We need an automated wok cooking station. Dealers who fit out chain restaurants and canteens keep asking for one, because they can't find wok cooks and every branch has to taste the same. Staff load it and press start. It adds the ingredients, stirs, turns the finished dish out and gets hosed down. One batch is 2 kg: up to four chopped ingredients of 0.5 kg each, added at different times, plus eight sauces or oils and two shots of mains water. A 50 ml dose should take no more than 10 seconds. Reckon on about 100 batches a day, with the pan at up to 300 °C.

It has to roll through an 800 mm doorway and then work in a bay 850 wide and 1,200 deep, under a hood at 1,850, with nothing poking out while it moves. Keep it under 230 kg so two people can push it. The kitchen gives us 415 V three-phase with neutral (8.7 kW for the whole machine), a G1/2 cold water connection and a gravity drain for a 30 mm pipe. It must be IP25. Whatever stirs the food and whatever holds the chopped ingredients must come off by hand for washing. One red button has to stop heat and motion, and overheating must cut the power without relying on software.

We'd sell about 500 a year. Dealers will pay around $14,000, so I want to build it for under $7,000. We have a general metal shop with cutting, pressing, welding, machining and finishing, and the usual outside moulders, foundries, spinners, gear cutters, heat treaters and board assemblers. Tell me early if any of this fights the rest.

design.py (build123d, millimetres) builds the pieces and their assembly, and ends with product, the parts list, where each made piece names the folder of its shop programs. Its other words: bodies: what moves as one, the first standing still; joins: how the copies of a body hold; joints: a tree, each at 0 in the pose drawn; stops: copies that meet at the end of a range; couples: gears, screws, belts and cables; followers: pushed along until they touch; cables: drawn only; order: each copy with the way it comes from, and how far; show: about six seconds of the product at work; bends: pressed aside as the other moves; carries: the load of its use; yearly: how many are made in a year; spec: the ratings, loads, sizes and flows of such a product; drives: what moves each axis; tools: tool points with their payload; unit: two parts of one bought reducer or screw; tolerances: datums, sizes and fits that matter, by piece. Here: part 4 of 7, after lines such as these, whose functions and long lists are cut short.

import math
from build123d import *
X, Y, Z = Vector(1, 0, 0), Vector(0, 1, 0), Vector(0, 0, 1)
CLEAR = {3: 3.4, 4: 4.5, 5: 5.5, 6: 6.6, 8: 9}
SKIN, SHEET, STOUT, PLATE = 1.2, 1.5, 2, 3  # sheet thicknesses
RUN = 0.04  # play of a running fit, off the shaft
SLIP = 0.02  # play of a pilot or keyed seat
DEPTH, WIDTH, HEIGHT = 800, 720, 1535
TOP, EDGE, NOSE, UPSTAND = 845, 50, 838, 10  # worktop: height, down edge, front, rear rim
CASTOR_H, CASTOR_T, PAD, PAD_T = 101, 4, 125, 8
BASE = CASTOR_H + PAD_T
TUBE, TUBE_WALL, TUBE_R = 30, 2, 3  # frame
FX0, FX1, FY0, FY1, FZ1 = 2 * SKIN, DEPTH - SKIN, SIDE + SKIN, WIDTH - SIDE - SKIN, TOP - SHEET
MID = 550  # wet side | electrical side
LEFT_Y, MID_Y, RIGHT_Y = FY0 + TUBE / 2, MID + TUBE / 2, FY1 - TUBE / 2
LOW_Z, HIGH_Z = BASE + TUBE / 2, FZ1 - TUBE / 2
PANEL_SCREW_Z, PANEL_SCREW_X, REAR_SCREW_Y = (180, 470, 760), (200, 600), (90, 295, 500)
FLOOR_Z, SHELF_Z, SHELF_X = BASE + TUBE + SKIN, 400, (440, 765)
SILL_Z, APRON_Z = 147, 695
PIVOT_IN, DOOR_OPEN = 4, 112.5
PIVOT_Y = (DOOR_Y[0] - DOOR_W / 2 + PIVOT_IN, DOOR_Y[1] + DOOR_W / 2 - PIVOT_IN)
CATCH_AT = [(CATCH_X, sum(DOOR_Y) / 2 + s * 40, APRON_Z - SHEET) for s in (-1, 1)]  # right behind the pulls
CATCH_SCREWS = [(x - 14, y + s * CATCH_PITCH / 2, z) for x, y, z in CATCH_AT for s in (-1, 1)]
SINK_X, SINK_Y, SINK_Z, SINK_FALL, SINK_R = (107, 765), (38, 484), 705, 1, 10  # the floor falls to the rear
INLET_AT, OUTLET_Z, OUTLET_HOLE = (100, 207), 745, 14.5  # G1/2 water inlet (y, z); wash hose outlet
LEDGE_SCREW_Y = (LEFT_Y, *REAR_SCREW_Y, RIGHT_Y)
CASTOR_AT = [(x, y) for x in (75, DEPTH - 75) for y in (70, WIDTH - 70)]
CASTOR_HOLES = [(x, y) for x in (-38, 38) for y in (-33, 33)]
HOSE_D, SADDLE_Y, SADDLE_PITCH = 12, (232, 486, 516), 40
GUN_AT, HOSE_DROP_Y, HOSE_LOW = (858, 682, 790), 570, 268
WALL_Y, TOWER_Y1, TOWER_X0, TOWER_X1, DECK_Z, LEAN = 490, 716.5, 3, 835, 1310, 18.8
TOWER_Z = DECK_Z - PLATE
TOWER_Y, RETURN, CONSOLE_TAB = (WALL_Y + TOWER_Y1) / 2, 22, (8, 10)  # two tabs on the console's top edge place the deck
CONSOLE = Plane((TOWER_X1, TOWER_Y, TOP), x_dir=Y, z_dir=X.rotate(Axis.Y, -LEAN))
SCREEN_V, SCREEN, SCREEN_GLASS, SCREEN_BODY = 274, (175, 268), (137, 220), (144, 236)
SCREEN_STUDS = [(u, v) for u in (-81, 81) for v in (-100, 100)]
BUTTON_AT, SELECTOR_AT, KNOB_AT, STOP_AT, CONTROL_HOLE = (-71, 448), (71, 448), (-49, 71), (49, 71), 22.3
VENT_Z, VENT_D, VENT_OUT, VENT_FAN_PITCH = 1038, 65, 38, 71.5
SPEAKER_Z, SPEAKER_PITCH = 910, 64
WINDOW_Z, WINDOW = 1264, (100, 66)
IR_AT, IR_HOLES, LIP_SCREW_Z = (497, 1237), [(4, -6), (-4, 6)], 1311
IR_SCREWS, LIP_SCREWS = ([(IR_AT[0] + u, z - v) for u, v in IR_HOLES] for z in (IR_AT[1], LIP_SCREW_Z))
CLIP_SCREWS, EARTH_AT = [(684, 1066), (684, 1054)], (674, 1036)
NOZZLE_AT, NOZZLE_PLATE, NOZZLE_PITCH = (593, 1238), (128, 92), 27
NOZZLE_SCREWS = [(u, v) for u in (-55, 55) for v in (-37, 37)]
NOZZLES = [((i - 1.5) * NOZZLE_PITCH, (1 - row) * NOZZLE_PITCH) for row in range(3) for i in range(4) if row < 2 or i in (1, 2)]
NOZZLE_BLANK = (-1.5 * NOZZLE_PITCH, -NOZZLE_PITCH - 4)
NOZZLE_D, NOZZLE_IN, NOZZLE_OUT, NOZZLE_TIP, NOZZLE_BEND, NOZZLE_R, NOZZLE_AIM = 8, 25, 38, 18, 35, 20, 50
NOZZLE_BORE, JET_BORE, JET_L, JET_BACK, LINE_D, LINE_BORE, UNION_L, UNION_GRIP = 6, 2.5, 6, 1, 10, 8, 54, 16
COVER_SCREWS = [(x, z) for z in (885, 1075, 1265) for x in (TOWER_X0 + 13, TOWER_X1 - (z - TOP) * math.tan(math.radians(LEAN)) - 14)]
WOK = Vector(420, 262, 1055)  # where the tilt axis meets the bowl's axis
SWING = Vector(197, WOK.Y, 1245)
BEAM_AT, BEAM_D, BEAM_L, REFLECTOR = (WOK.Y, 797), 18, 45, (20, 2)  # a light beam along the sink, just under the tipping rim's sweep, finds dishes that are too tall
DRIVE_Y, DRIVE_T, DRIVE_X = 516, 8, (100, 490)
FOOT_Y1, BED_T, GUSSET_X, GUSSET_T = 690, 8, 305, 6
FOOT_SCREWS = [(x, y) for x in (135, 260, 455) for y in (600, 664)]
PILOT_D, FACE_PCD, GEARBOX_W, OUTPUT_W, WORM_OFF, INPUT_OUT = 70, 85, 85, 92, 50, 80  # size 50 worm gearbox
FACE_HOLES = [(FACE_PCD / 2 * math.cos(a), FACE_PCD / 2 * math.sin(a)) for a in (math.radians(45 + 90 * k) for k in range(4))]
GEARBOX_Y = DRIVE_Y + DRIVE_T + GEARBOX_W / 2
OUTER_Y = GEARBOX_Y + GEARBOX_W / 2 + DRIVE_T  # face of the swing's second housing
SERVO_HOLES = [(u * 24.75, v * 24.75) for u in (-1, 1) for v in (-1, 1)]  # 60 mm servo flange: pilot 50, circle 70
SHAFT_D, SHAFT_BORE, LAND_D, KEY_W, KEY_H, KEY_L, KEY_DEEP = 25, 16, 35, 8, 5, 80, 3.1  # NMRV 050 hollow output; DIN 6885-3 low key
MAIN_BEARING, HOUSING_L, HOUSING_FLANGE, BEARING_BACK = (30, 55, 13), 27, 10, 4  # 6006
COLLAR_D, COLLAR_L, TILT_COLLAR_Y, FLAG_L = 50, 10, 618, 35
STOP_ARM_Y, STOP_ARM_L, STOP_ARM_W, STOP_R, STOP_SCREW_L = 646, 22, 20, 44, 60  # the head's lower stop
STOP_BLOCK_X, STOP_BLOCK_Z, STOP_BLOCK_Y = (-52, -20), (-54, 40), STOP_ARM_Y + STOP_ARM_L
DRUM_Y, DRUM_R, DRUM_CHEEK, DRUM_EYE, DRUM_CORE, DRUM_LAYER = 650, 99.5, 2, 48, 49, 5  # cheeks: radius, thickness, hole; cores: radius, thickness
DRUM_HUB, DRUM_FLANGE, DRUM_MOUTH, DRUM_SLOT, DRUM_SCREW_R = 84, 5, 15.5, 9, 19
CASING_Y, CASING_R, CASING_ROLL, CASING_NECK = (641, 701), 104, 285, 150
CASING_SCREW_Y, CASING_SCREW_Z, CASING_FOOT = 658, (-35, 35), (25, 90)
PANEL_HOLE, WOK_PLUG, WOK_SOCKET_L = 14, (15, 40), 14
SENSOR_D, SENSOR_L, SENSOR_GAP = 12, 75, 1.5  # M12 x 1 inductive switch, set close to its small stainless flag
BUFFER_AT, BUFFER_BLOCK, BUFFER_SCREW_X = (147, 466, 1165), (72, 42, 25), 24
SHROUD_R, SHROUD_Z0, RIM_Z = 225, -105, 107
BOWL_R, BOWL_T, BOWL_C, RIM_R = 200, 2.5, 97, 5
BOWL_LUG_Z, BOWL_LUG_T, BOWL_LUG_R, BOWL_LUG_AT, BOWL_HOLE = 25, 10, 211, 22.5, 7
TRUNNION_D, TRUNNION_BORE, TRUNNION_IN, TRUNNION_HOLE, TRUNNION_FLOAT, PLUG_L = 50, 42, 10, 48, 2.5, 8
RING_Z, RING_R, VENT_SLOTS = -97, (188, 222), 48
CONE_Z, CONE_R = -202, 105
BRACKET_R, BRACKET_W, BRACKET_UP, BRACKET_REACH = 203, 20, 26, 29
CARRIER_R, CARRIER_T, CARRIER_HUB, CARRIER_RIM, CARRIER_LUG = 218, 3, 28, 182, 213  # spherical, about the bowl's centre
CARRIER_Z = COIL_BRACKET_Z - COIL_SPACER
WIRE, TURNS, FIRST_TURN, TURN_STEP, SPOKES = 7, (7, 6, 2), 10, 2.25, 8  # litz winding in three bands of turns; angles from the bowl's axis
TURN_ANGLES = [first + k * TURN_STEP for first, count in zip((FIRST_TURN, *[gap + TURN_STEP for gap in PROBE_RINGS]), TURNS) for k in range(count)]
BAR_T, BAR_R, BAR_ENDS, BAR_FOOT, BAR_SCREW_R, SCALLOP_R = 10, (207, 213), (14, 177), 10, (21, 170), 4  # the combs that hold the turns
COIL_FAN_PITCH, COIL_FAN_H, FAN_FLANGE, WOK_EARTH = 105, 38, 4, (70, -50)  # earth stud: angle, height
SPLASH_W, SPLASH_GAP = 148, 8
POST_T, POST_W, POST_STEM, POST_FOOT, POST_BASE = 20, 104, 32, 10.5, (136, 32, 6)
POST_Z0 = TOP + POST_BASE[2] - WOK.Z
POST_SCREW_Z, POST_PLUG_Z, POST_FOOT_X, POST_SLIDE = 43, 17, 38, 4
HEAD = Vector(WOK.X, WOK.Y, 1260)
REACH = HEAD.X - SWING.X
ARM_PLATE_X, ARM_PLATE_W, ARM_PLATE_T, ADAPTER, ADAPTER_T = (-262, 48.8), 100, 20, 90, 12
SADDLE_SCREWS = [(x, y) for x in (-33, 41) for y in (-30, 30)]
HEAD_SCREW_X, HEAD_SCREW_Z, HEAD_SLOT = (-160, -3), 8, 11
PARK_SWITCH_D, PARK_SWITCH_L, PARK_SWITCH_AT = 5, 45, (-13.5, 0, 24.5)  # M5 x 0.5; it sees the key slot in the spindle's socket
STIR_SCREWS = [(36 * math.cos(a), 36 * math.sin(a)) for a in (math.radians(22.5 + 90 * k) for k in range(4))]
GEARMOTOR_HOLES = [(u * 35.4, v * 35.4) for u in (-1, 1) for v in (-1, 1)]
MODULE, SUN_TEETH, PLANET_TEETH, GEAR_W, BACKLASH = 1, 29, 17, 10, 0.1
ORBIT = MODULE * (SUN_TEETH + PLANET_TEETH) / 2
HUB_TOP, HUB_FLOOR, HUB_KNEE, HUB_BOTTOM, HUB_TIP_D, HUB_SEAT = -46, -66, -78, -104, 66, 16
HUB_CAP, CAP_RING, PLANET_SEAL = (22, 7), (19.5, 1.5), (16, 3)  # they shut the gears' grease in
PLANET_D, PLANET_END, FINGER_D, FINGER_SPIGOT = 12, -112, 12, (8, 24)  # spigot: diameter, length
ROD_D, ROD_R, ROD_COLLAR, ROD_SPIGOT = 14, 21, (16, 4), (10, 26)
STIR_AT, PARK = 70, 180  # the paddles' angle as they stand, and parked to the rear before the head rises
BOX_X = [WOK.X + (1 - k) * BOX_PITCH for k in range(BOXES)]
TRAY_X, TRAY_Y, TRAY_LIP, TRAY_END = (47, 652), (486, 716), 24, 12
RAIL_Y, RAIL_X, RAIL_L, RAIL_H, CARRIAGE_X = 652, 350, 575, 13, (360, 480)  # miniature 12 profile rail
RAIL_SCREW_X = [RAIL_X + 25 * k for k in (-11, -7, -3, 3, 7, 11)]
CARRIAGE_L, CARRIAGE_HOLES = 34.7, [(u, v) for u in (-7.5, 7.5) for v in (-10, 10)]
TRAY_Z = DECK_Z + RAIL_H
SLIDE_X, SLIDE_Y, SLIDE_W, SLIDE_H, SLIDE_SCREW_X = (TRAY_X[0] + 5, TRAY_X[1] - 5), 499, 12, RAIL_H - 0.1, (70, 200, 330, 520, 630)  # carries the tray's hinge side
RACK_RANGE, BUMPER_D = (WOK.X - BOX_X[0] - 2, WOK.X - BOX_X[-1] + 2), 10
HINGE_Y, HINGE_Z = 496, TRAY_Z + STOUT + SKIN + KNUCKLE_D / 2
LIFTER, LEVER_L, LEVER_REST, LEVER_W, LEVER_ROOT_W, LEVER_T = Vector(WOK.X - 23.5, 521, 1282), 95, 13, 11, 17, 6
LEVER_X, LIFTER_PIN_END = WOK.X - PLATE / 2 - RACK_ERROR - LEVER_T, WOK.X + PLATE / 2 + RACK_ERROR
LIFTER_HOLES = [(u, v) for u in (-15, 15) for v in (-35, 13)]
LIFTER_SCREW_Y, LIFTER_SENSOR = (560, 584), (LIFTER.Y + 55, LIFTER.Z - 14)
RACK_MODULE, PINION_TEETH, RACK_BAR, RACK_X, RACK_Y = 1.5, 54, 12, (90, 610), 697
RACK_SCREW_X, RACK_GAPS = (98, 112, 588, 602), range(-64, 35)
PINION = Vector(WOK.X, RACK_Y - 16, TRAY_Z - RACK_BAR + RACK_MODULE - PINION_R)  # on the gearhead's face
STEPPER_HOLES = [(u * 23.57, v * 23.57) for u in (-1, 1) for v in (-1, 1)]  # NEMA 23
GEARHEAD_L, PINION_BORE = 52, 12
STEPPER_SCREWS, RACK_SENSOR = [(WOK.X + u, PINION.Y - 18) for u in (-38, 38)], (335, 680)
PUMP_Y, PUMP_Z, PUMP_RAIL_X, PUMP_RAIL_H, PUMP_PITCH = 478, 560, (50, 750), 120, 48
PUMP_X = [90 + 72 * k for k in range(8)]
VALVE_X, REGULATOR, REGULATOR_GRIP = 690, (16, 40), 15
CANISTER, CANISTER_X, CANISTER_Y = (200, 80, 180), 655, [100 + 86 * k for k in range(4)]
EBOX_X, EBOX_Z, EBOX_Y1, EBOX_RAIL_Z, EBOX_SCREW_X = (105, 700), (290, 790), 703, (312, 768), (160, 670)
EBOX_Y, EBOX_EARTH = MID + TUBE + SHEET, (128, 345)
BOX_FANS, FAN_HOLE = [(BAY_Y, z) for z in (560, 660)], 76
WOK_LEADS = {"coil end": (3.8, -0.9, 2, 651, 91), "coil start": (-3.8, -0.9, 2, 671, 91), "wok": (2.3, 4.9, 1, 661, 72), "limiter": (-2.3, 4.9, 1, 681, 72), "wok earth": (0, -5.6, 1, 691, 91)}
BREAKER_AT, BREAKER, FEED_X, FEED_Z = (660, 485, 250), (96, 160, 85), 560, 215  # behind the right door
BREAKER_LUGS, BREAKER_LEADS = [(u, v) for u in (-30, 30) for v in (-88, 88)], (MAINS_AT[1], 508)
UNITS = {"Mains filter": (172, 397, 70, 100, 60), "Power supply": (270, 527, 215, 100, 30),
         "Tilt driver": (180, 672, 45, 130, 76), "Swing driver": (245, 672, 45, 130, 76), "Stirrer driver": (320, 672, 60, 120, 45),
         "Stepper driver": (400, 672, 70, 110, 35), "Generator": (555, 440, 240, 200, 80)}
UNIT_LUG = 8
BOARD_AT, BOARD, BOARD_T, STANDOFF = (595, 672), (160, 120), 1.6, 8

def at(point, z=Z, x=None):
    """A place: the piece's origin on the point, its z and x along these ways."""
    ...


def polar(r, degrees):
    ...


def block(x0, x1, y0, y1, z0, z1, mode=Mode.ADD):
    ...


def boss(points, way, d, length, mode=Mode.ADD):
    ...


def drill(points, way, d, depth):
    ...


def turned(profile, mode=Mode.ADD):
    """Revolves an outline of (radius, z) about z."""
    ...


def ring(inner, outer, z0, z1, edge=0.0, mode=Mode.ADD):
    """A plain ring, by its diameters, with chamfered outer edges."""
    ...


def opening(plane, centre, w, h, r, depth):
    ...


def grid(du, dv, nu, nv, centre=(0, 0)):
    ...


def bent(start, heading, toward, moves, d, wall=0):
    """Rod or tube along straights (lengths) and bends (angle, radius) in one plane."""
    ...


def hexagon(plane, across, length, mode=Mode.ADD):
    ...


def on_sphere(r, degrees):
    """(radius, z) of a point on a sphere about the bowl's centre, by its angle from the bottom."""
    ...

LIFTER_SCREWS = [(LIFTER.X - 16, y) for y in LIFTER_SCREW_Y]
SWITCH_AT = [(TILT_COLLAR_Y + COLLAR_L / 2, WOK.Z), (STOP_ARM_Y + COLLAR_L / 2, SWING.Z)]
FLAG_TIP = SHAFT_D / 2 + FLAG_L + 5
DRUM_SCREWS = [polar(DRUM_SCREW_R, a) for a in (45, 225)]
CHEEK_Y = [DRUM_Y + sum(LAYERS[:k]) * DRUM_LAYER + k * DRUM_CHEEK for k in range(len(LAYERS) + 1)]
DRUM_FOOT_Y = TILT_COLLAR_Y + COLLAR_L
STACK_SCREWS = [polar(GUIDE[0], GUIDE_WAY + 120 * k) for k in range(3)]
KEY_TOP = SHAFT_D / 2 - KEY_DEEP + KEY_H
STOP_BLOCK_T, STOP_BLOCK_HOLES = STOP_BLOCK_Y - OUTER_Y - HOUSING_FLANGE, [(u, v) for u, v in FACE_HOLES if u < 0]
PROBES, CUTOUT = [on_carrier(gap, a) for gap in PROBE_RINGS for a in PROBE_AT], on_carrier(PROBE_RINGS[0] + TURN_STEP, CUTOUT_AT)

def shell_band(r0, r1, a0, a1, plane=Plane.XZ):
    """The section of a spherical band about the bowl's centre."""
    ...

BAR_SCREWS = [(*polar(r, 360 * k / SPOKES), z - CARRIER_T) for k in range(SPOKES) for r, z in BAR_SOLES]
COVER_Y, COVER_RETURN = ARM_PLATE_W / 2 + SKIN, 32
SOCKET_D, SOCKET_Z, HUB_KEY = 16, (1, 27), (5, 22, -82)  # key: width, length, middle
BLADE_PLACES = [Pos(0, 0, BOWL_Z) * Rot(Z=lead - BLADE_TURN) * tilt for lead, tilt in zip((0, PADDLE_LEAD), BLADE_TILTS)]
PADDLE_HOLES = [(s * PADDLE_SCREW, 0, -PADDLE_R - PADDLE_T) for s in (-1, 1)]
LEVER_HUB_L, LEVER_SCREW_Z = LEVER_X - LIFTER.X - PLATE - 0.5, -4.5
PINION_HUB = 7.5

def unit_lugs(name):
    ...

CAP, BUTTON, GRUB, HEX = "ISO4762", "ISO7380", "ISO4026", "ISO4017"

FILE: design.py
def make_tube_union():
    """Push-in, from a dosing line to a nozzle; the sprung check valve in its middle is left out."""
    seat, r = UNION_L - UNION_GRIP, LINE_D / 2 + 4
    with BuildPart() as union:
        turned([(NOZZLE_D / 2, 0), (6, 0), (6, 3), (7.5, 3), (7.5, UNION_GRIP - 2), (r, UNION_GRIP), (r, UNION_L - 3), (r - 2, UNION_L - 3), (r - 2, UNION_L), (LINE_D / 2, UNION_L),
                (LINE_D / 2, seat), (NOZZLE_BORE / 2, seat), (NOZZLE_BORE / 2, UNION_GRIP), (NOZZLE_D / 2, UNION_GRIP)])
    return union.part


def make_flow_regulator():
    """Push-in at both ends. A rubber washer in it closes as the pressure rises, so that the flow stays the same."""
    d, length = REGULATOR
    with BuildPart() as regulator:
        ring(2, d, 0, length, 1)
        drill([(0, 0, 0)], Z, LINE_D, REGULATOR_GRIP)
        drill([(0, 0, length)], -Z, LINE_D, REGULATOR_GRIP)
    return regulator.part


def make_wok_socket():
    """Its flange lies on z = 0; a key in its bore clocks the plug."""
    r = PANEL_HOLE / 2
    with BuildPart() as socket:
        turned([(0, -WOK_SOCKET_L), (r, -WOK_SOCKET_L), (r, 0), (r + 1.5, 0), (r + 1.5, 2), (5, 2), (5, -9), (0, -9)])
        block(4, 5.5, -0.9, 0.9, -9, 2)
    return socket.part


def make_wok_plug():
    d, length = WOK_PLUG
    with BuildPart() as plug:
        turned([(0, -8.5), (4.5, -8.5), (5, -8), (5, 2), (d / 2, 2), (d / 2, length - 14), (5, length - 10), (4.5, length), (0, length)])
        block(3.9, 5.5, -1, 1, -9, 2, Mode.SUBTRACT)
    return plug.part


def make_dish_sensor():
    """Its flange lies on z = 0, on the inside of the sink's rear wall."""
    r = BEAM_D / 2
    with BuildPart() as sensor:
        turned([(0, -BEAM_L), (r, -BEAM_L), (r, 0), (r + 3, 0), (r + 3, 2), (0, 2)])
    return sensor.part


def make_park_switch():
    """Its sensing face is z = 0."""
    with BuildPart() as switch:
        turned([(0, 0), (2.2, 0), (PARK_SWITCH_D / 2, -0.3), (PARK_SWITCH_D / 2, -PARK_SWITCH_L), (0, -PARK_SWITCH_L)])
    return switch.part


def make_planet_seal():
    a, b, width = PLANET_D / 2, PLANET_SEAL[0] / 2, PLANET_SEAL[1]
    with BuildPart() as seal:
        turned([(a + 0.3, 0), (b, 0), (b, width), (b - 0.7, width), (b - 0.7, 1), (a + 0.9, 1), (a + 0.6, width - 0.4), (a - 0.2, width - 0.8), (a + 0.3, 1)])
    return seal.part


def make_stop_key():
    with BuildPart() as key:
        block(SHAFT_D / 2 - KEY_DEEP, KEY_TOP, -KEY_W / 2, KEY_W / 2, 0, STOP_ARM_L)
    return key.part


def make_dowel(d, length):
    with BuildPart() as dowel:
        ring(0, d, 0, length, 0.1 * d)
    return dowel.part


OUTLET_X, HOSE_START_Y = 836, 88


def make_hose_outlet():
    """Bulkhead, elbow and ball valve; it seats on the frame post at x = 0."""
    x, end = OUTLET_X - FX1, HOSE_START_Y - LEFT_Y
    with BuildPart() as outlet:
        boss([(-TUBE - 12, 0, 0)], X, 14, TUBE + 14)
        boss([(0, 0, 0)], X, 15.5, 2)
        hexagon(Plane.YZ.offset(SKIN + 0.2), 22, 17)
        bent((SKIN + 17, 0, 0), X, Y, [x - SKIN - 29, (90, 12), 10], 20)
        hexagon(Plane((x, 20, 0), z_dir=Y), 21, 28)
        boss([(x, 48, 0)], Y, 18, end - 48)
        boss([(x, 34, 0)], X, 9, 17)
        block(x + 15, x + 27, 22, 46, -4, 4)
    return outlet.part


GUN_LEAN, GRIP_L, BARREL_RISE, BARREL_TURN = 12, 104, 12, 10
GRIP_WAY, BARREL_WAY = (-Z).rotate(Axis.X, -GUN_LEAN).rotate(Axis.Y, 5), Y.rotate(Axis.X, BARREL_RISE).rotate(Axis.Z, -BARREL_TURN)
GRIP_END, BARREL_AT = GRIP_WAY * GRIP_L, Vector(0, 0, 20)
HOSE_END = Vector(GUN_AT) + GRIP_END - Z * 28


def make_wash_gun():
    """Its shoulder lies on the fork at z = 0."""
    with BuildPart() as gun:
        rows = [(-0.12, 0, 22, 24), (0.06, 0, 22, 24), (0.2, 2, 23, 31), (0.33, 0, 24, 28), (0.46, 2, 25, 34), (0.59, 0, 26, 30), (0.72, 2, 27, 36), (0.85, 0, 28, 33), (1, 1, 31, 38)]
        for along, out, w, d in rows:  # the grip, with its finger swells
            with BuildSketch(Plane(GRIP_END * along + Y * out)):
                Ellipse(w / 2, d / 2)
        loft(ruled=True)
        boss([BARREL_AT - BARREL_WAY * 26], BARREL_WAY, 28, 62)
        boss([BARREL_AT - BARREL_WAY * 36], BARREL_WAY, 16, 10)
        drill([BARREL_AT + BARREL_WAY * 36], -BARREL_WAY, 14, 12)
        block(-10, 10, -22, 22, 0, 12)
        boss([(-6, -27, -17)], X, 14, 12)
        block(-4, 4, -27, -8, -22, -13)
    return gun.part


def make_gun_nozzle():
    with BuildPart() as nozzle:
        turned([(0, -10), (7, -10), (7, 0), (14, 0), (14, 18), (11, 22), (11, 34), (7, 38), (7, 50), (2, 50), (2, 40), (0, 40)])
    return nozzle.part


def make_gun_coupling():
    with BuildPart() as coupling:
        turned([(0, 0), (14, 0), (14, -13), (17, -13), (17, -16), (11, -16), (11, -28), (0, -28)])
    return coupling.part


def make_wash_hose():
    x, z = DEPTH + HOSE_D / 2, OUTLET_Z
    with BuildPart() as hose:
        with BuildLine() as way:
            FilletPolyline((OUTLET_X, HOSE_START_Y, z), (OUTLET_X, 160, z), (x, 200, z), (x, HOSE_DROP_Y, z), (x, HOSE_DROP_Y, HOSE_LOW), (HOSE_END.X, HOSE_END.Y, HOSE_LOW), HOSE_END, radius=44)
        with BuildSketch(Plane((OUTLET_X, HOSE_START_Y, z), z_dir=Y)):
            Circle(HOSE_D / 2)
            Circle(HOSE_D / 2 - 2, mode=Mode.SUBTRACT)
        sweep(path=way.line)
    return hose.part


def make_hose_saddle():
    with BuildPart() as saddle:
        with BuildSketch():
            SlotOverall(SADDLE_PITCH + 14, 14)
        extrude(amount=1.2)
        for d, length, mode in (HOSE_D + 4, 16, Mode.ADD), (HOSE_D, 18, Mode.SUBTRACT):
            boss([(0, -length / 2, HOSE_D / 2)], Y, d, length, mode)
            block(-d / 2, d / 2, -length / 2, length / 2, 0, HOSE_D / 2, mode)
        block(-20, 20, -10, 10, -5, 0, Mode.SUBTRACT)
        drill([(s * SADDLE_PITCH / 2, 0, 0) for s in (-1, 1)], Z, CLEAR[3], 1.2)
    return saddle.part


def make_screen_case():
    with BuildPart() as case:
        with BuildSketch():
            RectangleRounded(*SCREEN, 2)
        extrude(amount=2.5)
        with BuildSketch():
            RectangleRounded(*SCREEN_BODY, 2)
        extrude(amount=-34)
        opening(Plane.XY.offset(1), (0, 0), SCREEN_GLASS[0] + 2.4, SCREEN_GLASS[1] + 2.4, 1, 2)
        boss([(u, v, 0) for u, v in SCREEN_STUDS], -Z, 3, 8)
    return case.part


def make_screen_glass():
    with BuildPart() as glass:
        with BuildSketch(Plane.XY.offset(1)):
            RectangleRounded(*SCREEN_GLASS, 1)
        extrude(amount=1)
    return glass.part


def make_control(head, seat=0.0, depth=36):
    """A 22 mm panel control: its head's outline above the panel, the threaded body and the contacts behind."""
    with BuildPart() as control:
        turned([(0, -depth), (9, -depth), (9, -14), (11, -14), (11, seat), *[(r, seat + z) for r, z in head]])
    return control.part


def make_selector():
    with BuildPart() as selector:
        add(make_control([(15, 0), (15, 9), (12, 10), (12, 15), (0, 15)]))
        block(-4, 4, -14, 14, 10, 25)
    return selector.part


def make_stop_head():
    with BuildPart() as head:
        turned([(0, 13), (10, 13), (10, 22), (20, 22), (20, 29), (16, 33), (0, 34)])
    return head.part


def make_stop_guard():
    with BuildPart() as guard:
        with BuildSketch(Plane.YZ):
            Polygon((-26, 0), (26, 0), (28, 36), (25, 36), (22, 2), (-22, 2), (-25, 42), (-28, 42), align=None)
        extrude(amount=24, both=True)
        drill([(0, 0, 0)], Z, CONTROL_HOLE, 2)
    return guard.part


def make_fan(side, depth, pitch):
    with BuildPart() as fan:
        for z in 0, depth - FAN_FLANGE:
            with BuildSketch(Plane.XY.offset(z)):
                RectangleRounded(side, side, 5)
                Circle(side / 2 - 2, mode=Mode.SUBTRACT)
            extrude(amount=FAN_FLANGE)
        ring(side - 4, side - 0.6, 0, depth)
        boss([(u, v, 0) for u, v in grid(pitch, pitch, 2, 2)], Z, 8, depth)  # closed corners, for through screws
        boss([(0, 0, 0)], Z, 0.44 * side, depth - 2)
        with PolarLocations(side * 0.35, 4, 45):
            Box(side * 0.3, 4, 3, align=(Align.CENTER, Align.CENTER, Align.MIN))
        with Locations((0, 0, depth / 2 + 1)):
            with PolarLocations(side * 0.33, 7):
                Box(side * 0.25, depth * 0.8, 1.2, rotation=(40, 0, 0))
        drill([(u, v, 0) for u, v in grid(pitch, pitch, 2, 2)], Z, CLEAR[4], depth)
    return fan.part


def make_speaker():
    with BuildPart() as speaker:
        with BuildSketch():
            Circle(27)
            SlotOverall(SPEAKER_PITCH + 10, 12)
        extrude(amount=5)
        turned([(0, 5), (25, 5), (14, 13), (14, 20), (0, 20)])
        turned([(0, 0), (23, 0), (5, 8), (0, 8)], Mode.SUBTRACT)
        drill([(s * SPEAKER_PITCH / 2, 0, 0) for s in (-1, 1)], Z, 3, 5)
    return speaker.part


def make_window_pane():
    with BuildPart() as pane:
        Box(WINDOW[0] + 12, WINDOW[1] + 12, 2, align=(Align.CENTER, Align.CENTER, Align.MIN))
    return pane.part


def make_thermometer():
    """Its foot lies on the wall's inside; the lens looks through the pane at the far side of the bowl's hottest ring."""
    with BuildPart() as sensor:
        block(-9, 9, -12, 12, 0, 16)
        block(-62, 0, -40, 12, 10, 34)
        boss([(-48, -30, 16)], Vector(0, 0.9, -1), 12, 11)
        drill([(u, v, 0) for u, v in IR_HOLES], Z, 3, 8)
    return sensor.part


def make_tube_clip():
    with BuildPart() as clip:
        block(-6, 6, -11, 11, 0, 8)
        block(-138, 0, -5, 5, 4, 8)
        drill([(0, v, 0) for v in (-6, 6)], Z, 3, 8)
    return clip.part


def make_proximity_switch():
    """M12 x 1; its sensing face is z = 0."""
    with BuildPart() as switch:
        turned([(0, 0), (5.5, 0), (6, -0.5), (6, 6 - SENSOR_L), (4, 6 - SENSOR_L), (4, -SENSOR_L), (0, -SENSOR_L)])
    return switch.part


def make_gearbox_case():
    """Size 50 worm gearbox: the output along z, the worm along x at y = -50, the motor's flange at +x."""
    w = GEARBOX_W / 2
    with BuildPart() as case:
        with BuildSketch():
            with Locations((0, -12)):
                RectangleRounded(116, 140, 10)
        extrude(amount=w - 6, both=True)
        boss([(0, 0, -w)], Z, 104, GEARBOX_W)
        boss([(0, 0, -w - 2.5)], Z, PILOT_D - SLIP, GEARBOX_W + 5)
        boss([(55, -WORM_OFF, 0)], X, 52, INPUT_OUT - 55)
        block(INPUT_OUT - 10, INPUT_OUT, -WORM_OFF - 31, -WORM_OFF + 31, -31, 31)
        with Locations(*[(x, -72, 0) for x in (-36, -18, 0, 18, 36)]):
            Box(4, 18, GEARBOX_W - 4)  # cooling ribs
        drill([(0, 0, -OUTPUT_W / 2)], Z, 40.2, OUTPUT_W)
        drill([(0, 0, -14)], Z, 80, 28)
        drill([(-50, -WORM_OFF, 0)], X, 22.4, INPUT_OUT + 50)
        drill([(INPUT_OUT, -WORM_OFF, 0)], -X, 50, 4)
        for s in -1, 1:
            drill([(u, v, s * w) for u, v in FACE_HOLES], -Z * s, 8, 14)
        drill([(INPUT_OUT, u - WORM_OFF, v) for u, v in SERVO_HOLES], -X, 5, 10)
    return case.part


def make_gearbox_wheel():
    with BuildPart() as wheel:
        ring(SHAFT_D, 40, -OUTPUT_W / 2, OUTPUT_W / 2)
        ring(40, 77, -12, 12)
        block(0, SHAFT_D / 2 + 3.3, -KEY_W / 2, KEY_W / 2, -OUTPUT_W / 2, OUTPUT_W / 2, Mode.SUBTRACT)
    return wheel.part


def make_gearbox_worm():
    """Its keyed bore takes the servo's shaft; z = 0 is the motor flange."""
    with BuildPart() as worm:
        boss([(0, 0, 5)], Z, 22, INPUT_OUT + 44)
        drill([(0, 0, 5)], Z, 14, 27)
        block(0, 9.3, -2.5, 2.5, 5, 32, Mode.SUBTRACT)
    return worm.part


SERVO_L = 145


def make_servo():
    with BuildPart() as servo:
        block(-30, 30, -30, 30, -8, 0)
        with BuildSketch(Plane.XY.offset(-8)) as body:
            Rectangle(60, 60)
            chamfer(body.vertices(), 5)
            with Locations(*SERVO_HOLES):
                Circle(5.5, mode=Mode.SUBTRACT)
        extrude(amount=8 - SERVO_L)
        boss([(0, 0, 0)], Z, 50 - SLIP, 3)
        for z in -70, -125:  # keyed sockets: power with brake, encoder
            block(-10, 10, 30, 42, z - 10, z + 10)
        drill([(u, v, 0) for u, v in SERVO_HOLES], -Z, CLEAR[5], 8)
        drill([(0, 0, 3)], -Z, 14.2, 20)
        drill([(0, 0, -17)], -Z, 31, 70)
    return servo.part


def make_servo_rotor():
    with BuildPart() as rotor:
        turned([(0, -86.5), (15, -86.5), (15, -17.2), (7, -17.2), (7, 29.5), (6.5, 30), (0, 30)])
        block(0, 9, -2.5, 2.5, 7, 27)  # its key
    return rotor.part


BUFFER_TOP = SWING.Z + 1 - BUFFER_AT[2]


def make_shock_absorber():
    with BuildPart() as buffer:
        turned([(0, -83), (7.5, -83), (7.5, -66), (10, -66), (10, 36), (3, 36), (3, BUFFER_TOP - 17), (6, BUFFER_TOP - 17), (6, BUFFER_TOP), (0, BUFFER_TOP)])
    return buffer.part


def make_winding():
    """The spiral is drawn as rings, and its steps from turn to turn as one strip."""
    middle = CARRIER_R - WIRE / 2 - 0.02
    with BuildPart() as winding:
        with BuildSketch(Plane.XZ):
            with Locations(*[on_sphere(middle, a) for a in TURN_ANGLES]):
                Circle(WIRE / 2)
        revolve(axis=Axis.Z)
        extrude(shell_band(middle - 1, middle + 2.5, TURN_ANGLES[0], TURN_ANGLES[-1]), WIRE / 2, both=True)
    return winding.part


def make_ferrite():
    with BuildPart() as ferrite:
        extrude(shell_band(CARRIER_R + CARRIER_T + 0.02, CARRIER_R + CARRIER_T + 6, 13, 42), 7.5, both=True)
    return ferrite.part


def make_heat_barrier():
    with BuildPart() as barrier:
        revolve(shell_band(BOWL_R + BOWL_T + 1, BAR_R[0] - 0.1, 3, 47.5), Axis.Z)
        with Locations(*PROBES):
            Cylinder(4, 40, mode=Mode.SUBTRACT)
    return barrier.part


def make_thermocouple():
    with BuildPart() as probe:
        tip = CARRIER_R - BOWL_R - BOWL_T
        turned([(0, -16), (4, -16), (4, -CARRIER_T - 2), (7.5, -CARRIER_T - 2), (7.5, -CARRIER_T), (4.9, -CARRIER_T), (4.9, 0), (3, 0), (3, tip), (0, tip)])
    return probe.part


def make_cutout():
    with BuildPart() as cutout:
        turned([(0, -14), (8, -14), (8, -CARRIER_T), (4.9, -CARRIER_T), (4.9, 0), (0, 0)])
    return cutout.part


GEARMOTOR_Z, GEARBOX_L, MOTOR_L = ARM_PLATE_T + ADAPTER_T, 108, 92


def make_stirrer_gearbox():
    with BuildPart() as gearbox:
        for z in 0, GEARBOX_L - 14:
            with BuildSketch(Plane.XY.offset(z)):
                RectangleRounded(ADAPTER, ADAPTER, 5)
            extrude(amount=14)
        boss([(0, 0, 0)], Z, 82, GEARBOX_L)
        boss([(0, 0, 0)], -Z, 60 - 2 * RUN, 3)
        drill([(0, 0, -3)], Z, SOCKET_D + 0.1, 30)
        drill([(0, 0, 27)], Z, 41, 11)
        drill([(x, y, 0) for x, y in GEARMOTOR_HOLES], Z, 6, 12)
    return gearbox.part


def make_stirrer_motor():
    with BuildPart() as motor:
        with BuildSketch():
            RectangleRounded(86, 86, 12)
        extrude(amount=MOTOR_L - 18)
        boss([(0, 0, 0)], Z, 62, MOTOR_L)
        block(-53, -43, -12, 12, 8, 32)  # keyed socket
    return motor.part


def make_stirrer_output():
    with BuildPart() as output:
        boss([(0, 0, -30)], Z, SOCKET_D - SLIP, 58)
        boss([(0, 0, 27.2)], Z, 40, 10.6)
        with BuildSketch(Plane((4, 0, -16), x_dir=Z, z_dir=X)):
            SlotOverall(20, 5 - SLIP)
        extrude(amount=6)
    return output.part


def rail_section(play):
    w, n = 6 + play, 5 + play
    half = [(w, -play), (w, 3.6), (n, 4.6), (n, 5.4), (w, 6.4), (w, 8 + play)]
    with BuildSketch(Plane.YZ) as section:
        Polygon(*half, *[(-y, z) for y, z in reversed(half)], align=None)
    return section.sketch


def make_rail():
    with BuildPart() as rail:
        extrude(rail_section(0), RAIL_L / 2, both=True)
        with Locations(*[(x, 0, 8) for x, _ in grid(25, 1, 23, 1)]):
            CounterBoreHole(1.75, 3, 4.5)
    return rail.part


def make_carriage():
    with BuildPart() as carriage:
        block(-10.85, 10.85, -13.5, 13.5, 3, RAIL_H)
        block(-CARRIAGE_L / 2, CARRIAGE_L / 2, -13, 13, 3, RAIL_H - 0.5)
        extrude(rail_section(0.05), CARRIAGE_L, both=True, mode=Mode.SUBTRACT)
        drill([(u, v, RAIL_H) for u, v in CARRIAGE_HOLES], -Z, 3, 3.5)
    return carriage.part


def make_bumper():
    with BuildPart() as bumper:
        turned([(0, -6), (2, -6), (2, 0), (BUMPER_D / 2, 0), (BUMPER_D / 2, 9), (0, 9)])
    return bumper.part


def make_stepper():
    """A right-angle gearhead on a NEMA 23 flange; the motor and its encoder hang toward -x."""
    middle = -GEARHEAD_L / 2
    with BuildPart() as motor:
        block(-28.2, 28.2, -28.2, 28.2, -GEARHEAD_L, 0)
        chamfer(motor.edges().filter_by(Axis.Z), 2)
        with Locations(*[(u * 1.2, v * 1.2, -5) for u, v in STEPPER_HOLES]):
            Box(19, 19, GEARHEAD_L, align=(Align.CENTER, Align.CENTER, Align.MAX), mode=Mode.SUBTRACT)
        boss([(-28, 0, middle)], -X, 36, 10)
        block(-94, -38, -28.2, 28.2, middle - 28.2, middle + 28.2)
        boss([(-94, 0, middle)], -X, 48, 16)
        boss([(0, 0, 0)], Z, 38.1, 1.6)
        drill([(u, v, 0) for u, v in STEPPER_HOLES], -Z, 5.1, 5)
        drill([(0, 0, 1.6)], -Z, PINION_BORE + 0.1, 12)
        drill([(0, 0, -10)], -Z, 27, 36)
    return motor.part


def make_d_shaft(d, out, flat_l, wheel):
    """A gear motor's output, with a flat 1 deep toward -x, and its last wheel."""
    with BuildPart() as shaft:
        boss([(0, 0, -11)], Z, d, out + 11)
        boss([(0, 0, -10.2)], -Z, 26, wheel)
        block(-d, 1 - d / 2, -d, d, out - flat_l, out, Mode.SUBTRACT)
    return shaft.part


def make_lifter_motor():
    with BuildPart() as motor:
        with BuildSketch():
            with Locations((-11, 0)):
                RectangleRounded(58, 40, 3)
        extrude(amount=-33)
        boss([(-40, 0, -16.5)], -X, 31.5, 56)
        boss([(-96, 0, -16.5)], -X, 28, 12)  # Hall encoder
        boss([(0, 0, 0)], Z, 13, 1)
        drill([(0, 0, 1)], -Z, 8.1, 12)
        drill([(0, 0, -10)], -Z, 27, 10.4)
        drill([(v, u, 0) for u, v in LIFTER_HOLES], -Z, 4, 6)
    return motor.part


PUMP_HOLES, BARB_X, BARB_UP, BARB_OUT = [(s * PUMP_PITCH / 2, s * 16) for s in (-1, 1)], 10, 42, 16


def make_pump_head():
    with BuildPart() as head:
        with BuildSketch():
            SlotCenterPoint((0, 0), PUMP_HOLES[1], 12)
            Circle(24)
        extrude(amount=3)
        ring(0, 48, 3, 28, 2)
        for s in -1, 1:
            boss([(-s * BARB_X, 0, BARB_OUT)], Y * s, LINE_D, BARB_UP)
        drill([(u, v, 0) for u, v in PUMP_HOLES], Z, CLEAR[4], 3)
    return head.part


def make_pump_motor():
    with BuildPart() as motor:
        turned([(0, 0), (18.5, 0), (18.5, -20), (16, -20), (16, -46), (5, -46), (5, -48), (0, -48)])
    return motor.part


def make_valve_block():
    """Two solenoid valves on one inlet, with a plain tapping for the wash gun."""
    with BuildPart() as valves:
        block(-34, 34, -24, 24, 0, 3)
        block(-17, 17, -24, 24, 3, 28)
        boss([(0, v, 28) for v in (-12, 12)], Z, 22, 32)
        boss([(s * BARB_X, 0, BARB_OUT) for s in (-1, 1)], Y, LINE_D, BARB_UP)
        boss([(0, 0, BARB_OUT)], -Y, 12, BARB_UP)
        boss([(0, 0, BARB_OUT)], X, 12, BARB_UP)
        drill([(u, v, 0) for u, v in PUMP_HOLES], Z, CLEAR[4], 3)
    return valves.part


CAP_X, CAP_H, STIR_PLATE_H = 65, 16, 20


def make_canister():
    w, d, h = CANISTER
    with BuildPart() as canister:
        for inset, mode in (0, Mode.ADD), (1.5, Mode.SUBTRACT):
            with BuildSketch(Plane.XY.offset(inset)):
                RectangleRounded(w - 2 * inset, d - 2 * inset, 14 - inset)
            extrude(amount=h - 2 * inset, mode=mode)
        boss([(CAP_X, 0, h)], Z, 50, CAP_H)
        boss([(CAP_X, 0, 10)], Z, LINE_D, h)  # dip tube
        drill([(CAP_X, 0, 10)], Z, LINE_BORE, h + CAP_H)
    return canister.part


def make_starch_stirrer():
    """A magnetic stirring plate; the starch canister stands on it."""
    with BuildPart() as stirrer:
        with BuildSketch():
            RectangleRounded(*CANISTER[:2], 10)
        extrude(amount=STIR_PLATE_H)
    return stirrer.part


def make_unit(name):
    """A boxed electrical unit on lugs, with terminal rows at its top and bottom and cooling slots."""
    x, z, w, h, d = UNITS[name]
    with BuildPart() as unit:
        block(-w / 2, w / 2, -h / 2 - 2 * UNIT_LUG + 2, h / 2 + 2 * UNIT_LUG - 2, 0, 2)
        block(-w / 2, w / 2, -h / 2, h / 2, 0, d - 8)
        block(-w / 2, w / 2, 22 - h / 2, h / 2 - 22, 0, d)
        drill([(u, s * (h / 2 - 6), d - 8) for u, _ in grid(9, 1, min(int(w / 10), 8), 1) for s in (-1, 1)], -Z, 4.6, 2)
        if h > 100:
            with Locations(*[(u, 0, d) for u, _ in grid(12, 1, int(w / 14), 1)]):
                Box(5, h - 60, 8, mode=Mode.SUBTRACT)
        drill([(u - x, v - z, 0) for u, v in unit_lugs(name)], Z, CLEAR[4], 2)
    return unit.part


# ---------------------------------------------------------------- places

def facing(way, points, within=Location()):
    return [within * at(p, way) for p in points]


def on_console(point, z=0.0, way=1):
    return CONSOLE.location * at((*point, z), Z * way, X)


def on_wall(x, z, y=WALL_Y):
    return at((x, y, z), -Y, X)


def on_shaft(centre, y, way=Y, x=Z):
    return at((centre.X, y, centre.Z), way, x)


def in_box(x, z, y=EBOX_Y):
    return at((x, y, z), Y, X)


LONG_X, WIDE_Y = FX0 + TUBE, FY0 + TUBE
CASTORS = [Pos(x, y) * Rot(Z=180 * (x > DEPTH / 2)) for x, y in CASTOR_AT]
PIVOTS = [(DEPTH - PIVOT_IN, y, z, way, x) for y, x in zip(PIVOT_Y, (Y, -Y)) for z, way in ((SILL_Z, Z), (APRON_Z, -Z))]
HOUSINGS = [on_shaft(WOK, DRIVE_Y), on_shaft(SWING, DRIVE_Y), on_shaft(SWING, OUTER_Y, -Y)]
GEARBOXES = [on_shaft(WOK, GEARBOX_Y, -Y, X), on_shaft(SWING, GEARBOX_Y, -Y, -Z)]
SERVOS = [at((WOK.X + INPUT_OUT, GEARBOX_Y, WOK.Z - WORM_OFF), -X, Z), at((SWING.X - WORM_OFF, GEARBOX_Y, SWING.Z - INPUT_OUT), Z, X)]
COLLAR, STOP_ARM = on_shaft(WOK, TILT_COLLAR_Y, x=-Z), on_shaft(SWING, STOP_ARM_Y)
STOP_POINT = Vector(SWING.X - STOP_ARM_W / 2, STOP_ARM_Y + STOP_ARM_L / 2, SWING.Z - STOP_R)
FLAG_R = FLAG_TIP + SENSOR_GAP
SWITCHES = [at((WOK.X - FLAG_R, *SWITCH_AT[0]), X), at((SWING.X + FLAG_R, *SWITCH_AT[1]), -X), at((*RACK_SENSOR, TRAY_Z - 4 - SENSOR_GAP)), at((LEVER_X - SENSOR_GAP, *LIFTER_SENSOR), X)]
SWITCH_NUTS = [at((GUSSET_X, *SWITCH_AT[0]), -X), at((GUSSET_X + GUSSET_T, *SWITCH_AT[1]), X), at((*RACK_SENSOR, TOWER_Z), -Z), at((LIFTER.X, *LIFTER_SENSOR), -X)]
BUFFER = Pos(BUFFER_AT)
NOZZLE_BANK = on_wall(*NOZZLE_AT)
POT, ARM, STIR = Pos(WOK), Pos(HEAD), Pos(HEAD) * Rot(Z=STIR_AT)
PARK_SWITCH = ARM * at(PARK_SWITCH_AT, X, Y)
DISH_SENSOR = at((SINK_X[0] + SHEET, *BEAM_AT), X)
COIL_LUGS = [polar(BRACKET_R, 45 + 90 * k) for k in range(4)]
PLANET = STIR * Pos(-ORBIT, 0)

BLADES, ROD = [STIR * place for place in BLADE_PLACES], STIR * Pos(ROD_R, 0)
BOWL_LUGS = [POT * Rot(Z=BOWL_LUG_AT + 90 * k) for k in range(4)]
DRUM, CASING = COLLAR * Pos(0, 0, COLLAR_L), on_wall(WOK.X, WOK.Z, CASING_Y[1])
WOK_SOCKETS = {lead: at((WOK.X + CASING_NECK - SHEET, y, WOK.Z + z), -X, Y) for lead, (*_, y, z) in WOK_LEADS.items()}
POWER_SOCKETS, SIGNAL_SOCKETS = [WOK_SOCKETS[lead] for lead in ("coil start", "coil end", "wok earth")], [WOK_SOCKETS[lead] for lead in ("wok", "limiter")]
HINGES = [at((x, HINGE_Y, HINGE_Z), X, Y) for x in BOX_X]
LEVER = at((LEVER_X, LIFTER.Y, LIFTER.Z), X, Y)
PINION_PLACE = at((PINION.X, RACK_Y, PINION.Z), Y, Z)
PUMPS = [on_wall(x, PUMP_Z, PUMP_Y) for x in PUMP_X]
VALVES = on_wall(VALVE_X, PUMP_Z, PUMP_Y)
REGULATORS = [Pos(VALVE_X + s * BARB_X, PUMP_Y - BARB_OUT, PUMP_Z + BARB_UP - REGULATOR_GRIP) for s in (-1, 1)]
CANISTERS = [Vector(CANISTER_X, y, z) for z in (FLOOR_Z, SHELF_Z + SKIN) for y in CANISTER_Y]
STIR_PLATE = CANISTERS.pop()
CANISTERS.append(STIR_PLATE + Z * STIR_PLATE_H)
WELD_STUD_D = 7.5
WOK_STUD = POT * Rot(Z=WOK_EARTH[0]) * at((math.sqrt((SHROUD_R - STOUT) ** 2 - (WELD_STUD_D / 2) ** 2), 0, WOK_EARTH[1]), -X)
EARTHS = [in_box(*EARTH_AT, WALL_Y + SHEET), in_box(*EBOX_EARTH), WOK_STUD * Pos(0, 0, 1)]  # seats of the earth leads: tower, box, wok
BRACKET_STUDS = [at((x, y, DECK_Z), -Z) for x, y in LIFTER_SCREWS + STEPPER_SCREWS]
BOARD_Y = MID + TUBE + STANDOFF
BOARD_PLACE = at((BOARD_AT[0], BOARD_Y, BOARD_AT[1]), Y, -X)
BREAKER_PLACE, CATCHES = at(BREAKER_AT, X, Y), [at(p, -Z, X) for p in CATCH_AT]
FANS_80 = [at((TOWER_X0 + SHEET, TOWER_Y, VENT_Z), X, Y), *[at((EBOX_X[0] + SHEET, *fan), X, Y) for fan in BOX_FANS]]
FAN_NUTS = [fan * Pos(u, v, 25) for fan in FANS_80 for u, v in grid(VENT_FAN_PITCH, VENT_FAN_PITCH, 2, 2)]
COIL_FAN_HOLES, SPLASH_Z = grid(COIL_FAN_PITCH, COIL_FAN_PITCH, 2, 2), CONE_Z - SHEET - SPLASH_GAP
POST_BEARING = on_shaft(WOK, POST_T + TRUNNION_FLOAT)
NOZZLE_PLACES = [NOZZLE_BANK * Pos(u, v) * Rot(Z=-NOZZLE_AIM) for u, v in NOZZLES]
UNIONS = [NOZZLE_BANK * at((u, v, UNION_GRIP - NOZZLE_IN), -Z) for u, v in NOZZLES]

# name: standard, diameter, length, places (z out of the head)
SCREWS = {
    "Castor screw": (BUTTON, 8, 12, [c * at((x, y, CASTOR_H - CASTOR_T), -Z) for c in CASTORS for x, y in CASTOR_HOLES]),
    "Panel screw": (BUTTON, 4, 16, facing(-X, [(0, y, z) for y in (LEFT_Y, RIGHT_Y) for z in PANEL_SCREW_Z])),
    "Skirt screw": (BUTTON, 4, 12, facing(-Z, [(x, y, BASE - SKIN) for y in (LEFT_Y, RIGHT_Y) for x in PANEL_SCREW_X])),
    "Rear screw": (BUTTON, 4, 12, facing(-X, [(SKIN, y, LOW_Z) for y in REAR_SCREW_Y])),
    "Ledge screw": (BUTTON, 4, 16, facing(-X, [(SKIN - STOUT, y, HIGH_Z) for y in LEDGE_SCREW_Y])),
    "Breaker screw": (BUTTON, 4, 8, [BREAKER_PLACE * Pos(u, v, 3) for u, v in BREAKER_LUGS]),
    "Catch screw": (BUTTON, 3, 12, facing(-Z, [(x, y, z - 8) for x, y, z in CATCH_SCREWS])),
    "Hose saddle screw": (BUTTON, 3, 6, facing(X, [(DEPTH + 1.2, y, OUTLET_Z + s * SADDLE_PITCH / 2) for y in SADDLE_Y for s in (-1, 1)])),
    "Tower cover screw": (BUTTON, 3, 6, facing(Y, [(x, TOWER_Y1 + SHEET, z) for x, z in COVER_SCREWS])),
    "Nozzle plate screw": (BUTTON, 3, 6, facing(Z, [(u, v, STOUT) for u, v in NOZZLE_SCREWS], NOZZLE_BANK)),
    "Blanking screw": (CAP, 4, 6, facing(Z, [(*NOZZLE_BLANK, STOUT)], NOZZLE_BANK)),
    "Wall screw": (CAP, 3, 8, facing(-Y, [(x, WALL_Y, z) for x, z in IR_SCREWS + CLIP_SCREWS])),
    "Earth screw": (CAP, 6, 16, facing(-Y, [(EARTH_AT[0], WALL_Y, EARTH_AT[1])])),
    "Vent fan screw": (BUTTON, 4, 35, facing(-X, [(TOWER_X0, y, z) for y, z in grid(VENT_FAN_PITCH, VENT_FAN_PITCH, 2, 2, (TOWER_Y, VENT_Z))])),
    "Speaker screw": (BUTTON, 3, 6, facing(-X, [(TOWER_X0, y, z) for y, z in grid(SPEAKER_PITCH, 1, 2, 1, (TOWER_Y, SPEAKER_Z))])),
    "Foot screw": (CAP, 8, 20, facing(Z, [(x, y, TOP + DRIVE_T) for x, y in FOOT_SCREWS])),
    "Housing screw": (CAP, 8, 30, [h * at((u, v, -HOUSING_FLANGE), -Z) for h in HOUSINGS[:2] for u, v in FACE_HOLES]),
    "Outer housing screw": (CAP, 8, 30, facing(Y, [(SWING.X + u, OUTER_Y + HOUSING_FLANGE, SWING.Z + v) for u, v in FACE_HOLES if u > 0])),
    "Stop block screw": (CAP, 8, 70, facing(Y, [(SWING.X + u, STOP_BLOCK_Y, SWING.Z + v) for u, v in STOP_BLOCK_HOLES])),
    "Stop screw": (GRUB, 8, STOP_SCREW_L, facing(-X, [STOP_POINT - X * STOP_SCREW_L])),
    "Stop arm set screw": (GRUB, 5, 10, facing(X, [(KEY_TOP + 10, 0, STOP_ARM_L / 2)], STOP_ARM)),
    "Servo screw": (CAP, 5, 16, [s * at((u, v, -8), -Z) for s in SERVOS for u, v in SERVO_HOLES]),
    "Flag screw": (CAP, 5, FLAG_L, [c * at(way * (SHAFT_D / 2 + FLAG_L) + Z * COLLAR_L / 2, way) for c, way in ((COLLAR, X), (COLLAR, Y), (STOP_ARM, Y))]),
    "Drum screw": (CAP, 4, 12, [DRUM * Pos(u, v, DRUM_FLANGE) for u, v in DRUM_SCREWS]),
    "Stack screw": (CAP, 4, 60, [DRUM * Pos(u, v, CHEEK_Y[-1] + DRUM_CHEEK - DRUM_FOOT_Y) for u, v in STACK_SCREWS]),
    "Casing screw": (CAP, 4, 12, facing(-X, [(GUSSET_X, CASING_SCREW_Y, WOK.Z + z) for z in CASING_SCREW_Z])),
    "Buffer screw": (CAP, 8, 50, facing(-Y, [(BUFFER_AT[0] + s * BUFFER_SCREW_X, WALL_Y - BUFFER_BLOCK[1] + 12, BUFFER_AT[2]) for s in (-1, 1)])),
    "Coil screw": (CAP, 5, 50, facing(-Z, [(x, y, CARRIER_Z - CARRIER_T) for x, y in COIL_LUGS], POT)),
    "Bar screw": (BUTTON, 4, 12, facing(-Z, BAR_SCREWS, POT)),
    "Bowl screw": (CAP, 6, 12, [lug * at((BRACKET_R, 0, BOWL_LUG_Z - PLATE), -Z) for lug in BOWL_LUGS]),
    "Cone screw": (BUTTON, 5, 8, facing(-Z, [(*polar(BRACKET_R, 90 * k), RING_Z - SHEET) for k in range(4)], POT)),
    "Coil fan screw": (CAP, 4, 60, facing(-Z, [(u, v, SPLASH_Z - SKIN) for u, v in COIL_FAN_HOLES], POT)),
    "Post screw": (CAP, 8, 25, facing(-Y, [(WOK.X, 9, WOK.Z + s * POST_SCREW_Z) for s in (-1, 1)])),
    "Post plug": (CAP, 6, 10, facing(-Y, [(WOK.X, 9, WOK.Z + POST_PLUG_Z)])),
    "Post foot screw": (BUTTON, 5, 16, facing(Z, [(WOK.X + s * POST_FOOT_X, POST_T / 2, WOK.Z + POST_Z0 + POST_FOOT) for s in (-1, 1)])),
    "Saddle screw": (CAP, 6, 25, facing(Z, [(x - REACH, y, ARM_PLATE_T - 7) for x, y in SADDLE_SCREWS], ARM)),
    "Stirrer housing screw": (CAP, 5, 25, facing(Z, [(x, y, ARM_PLATE_T - 6) for x, y in STIR_SCREWS], ARM)),
    "Gearmotor screw": (CAP, 6, 35, facing(-Z, [(x, y, 7) for x, y in GEARMOTOR_HOLES], ARM)),
    "Head cover screw": (BUTTON, 4, 8, [ARM * at((x, s * COVER_Y, HEAD_SCREW_Z), Y * s) for s in (-1, 1) for x in HEAD_SCREW_X]),
    "Hub screw": (BUTTON, 5, 20, facing(-Z, [(0, 0, HUB_BOTTOM - 1)], STIR)),
    "Paddle screw": (HEX, 4, 6, [b * at((x, y, z - 1), -Z) for b in BLADES for x, y, z in PADDLE_HOLES]),
    "Slide screw": (BUTTON, 3, 10, facing(-Z, [(x, SLIDE_Y, TOWER_Z) for x in SLIDE_SCREW_X])),
    "Rail screw": (CAP, 3, 8, facing(-Z, [(x, RAIL_Y, TRAY_Z - 3.5) for x in RAIL_SCREW_X])),
    "Carriage screw": (CAP, 3, 6, facing(-Z, [(x + u, RAIL_Y + v, TOWER_Z) for x in CARRIAGE_X for u, v in CARRIAGE_HOLES])),
    "Rack screw": (BUTTON, 4, 12, facing(Z, [(x, RACK_Y, TRAY_Z + STOUT) for x in RACK_SCREW_X])),
    "Rack flag screw": (CAP, 4, 6, facing(-Z, [(*RACK_SENSOR, TRAY_Z)])),
    "Lip screw": (CAP, 3, 3, facing(-Y, [(x, TRAY_Y[0], z) for x, z in LIP_SCREWS])),  # they only plug their holes
    "Lifter screw": (BUTTON, 4, 8, facing(X, [LIFTER + (PLATE, u, v) for u, v in LIFTER_HOLES])),
    "Lever set screw": (GRUB, 4, 6, facing(X, [(9, 0, LEVER_SCREW_Z)], LEVER)),
    "Stepper screw": (CAP, 4, 10, facing(-Y, [PINION + (u, -5, v) for u, v in STEPPER_HOLES])),
    "Pinion set screw": (GRUB, 4, 8, facing(-X, [(1 - PINION_BORE / 2 - 8, 0, -(GEAR_W + PINION_HUB) / 2)], PINION_PLACE)),
    "Pump screw": (BUTTON, 4, 8, [p * Pos(u, v, 3) for p in (*PUMPS, VALVES) for u, v in PUMP_HOLES]),
    "Box fan screw": (BUTTON, 4, 35, facing(-X, [(EBOX_X[0], y, z) for fan in BOX_FANS for y, z in grid(VENT_FAN_PITCH, VENT_FAN_PITCH, 2, 2, fan)])),
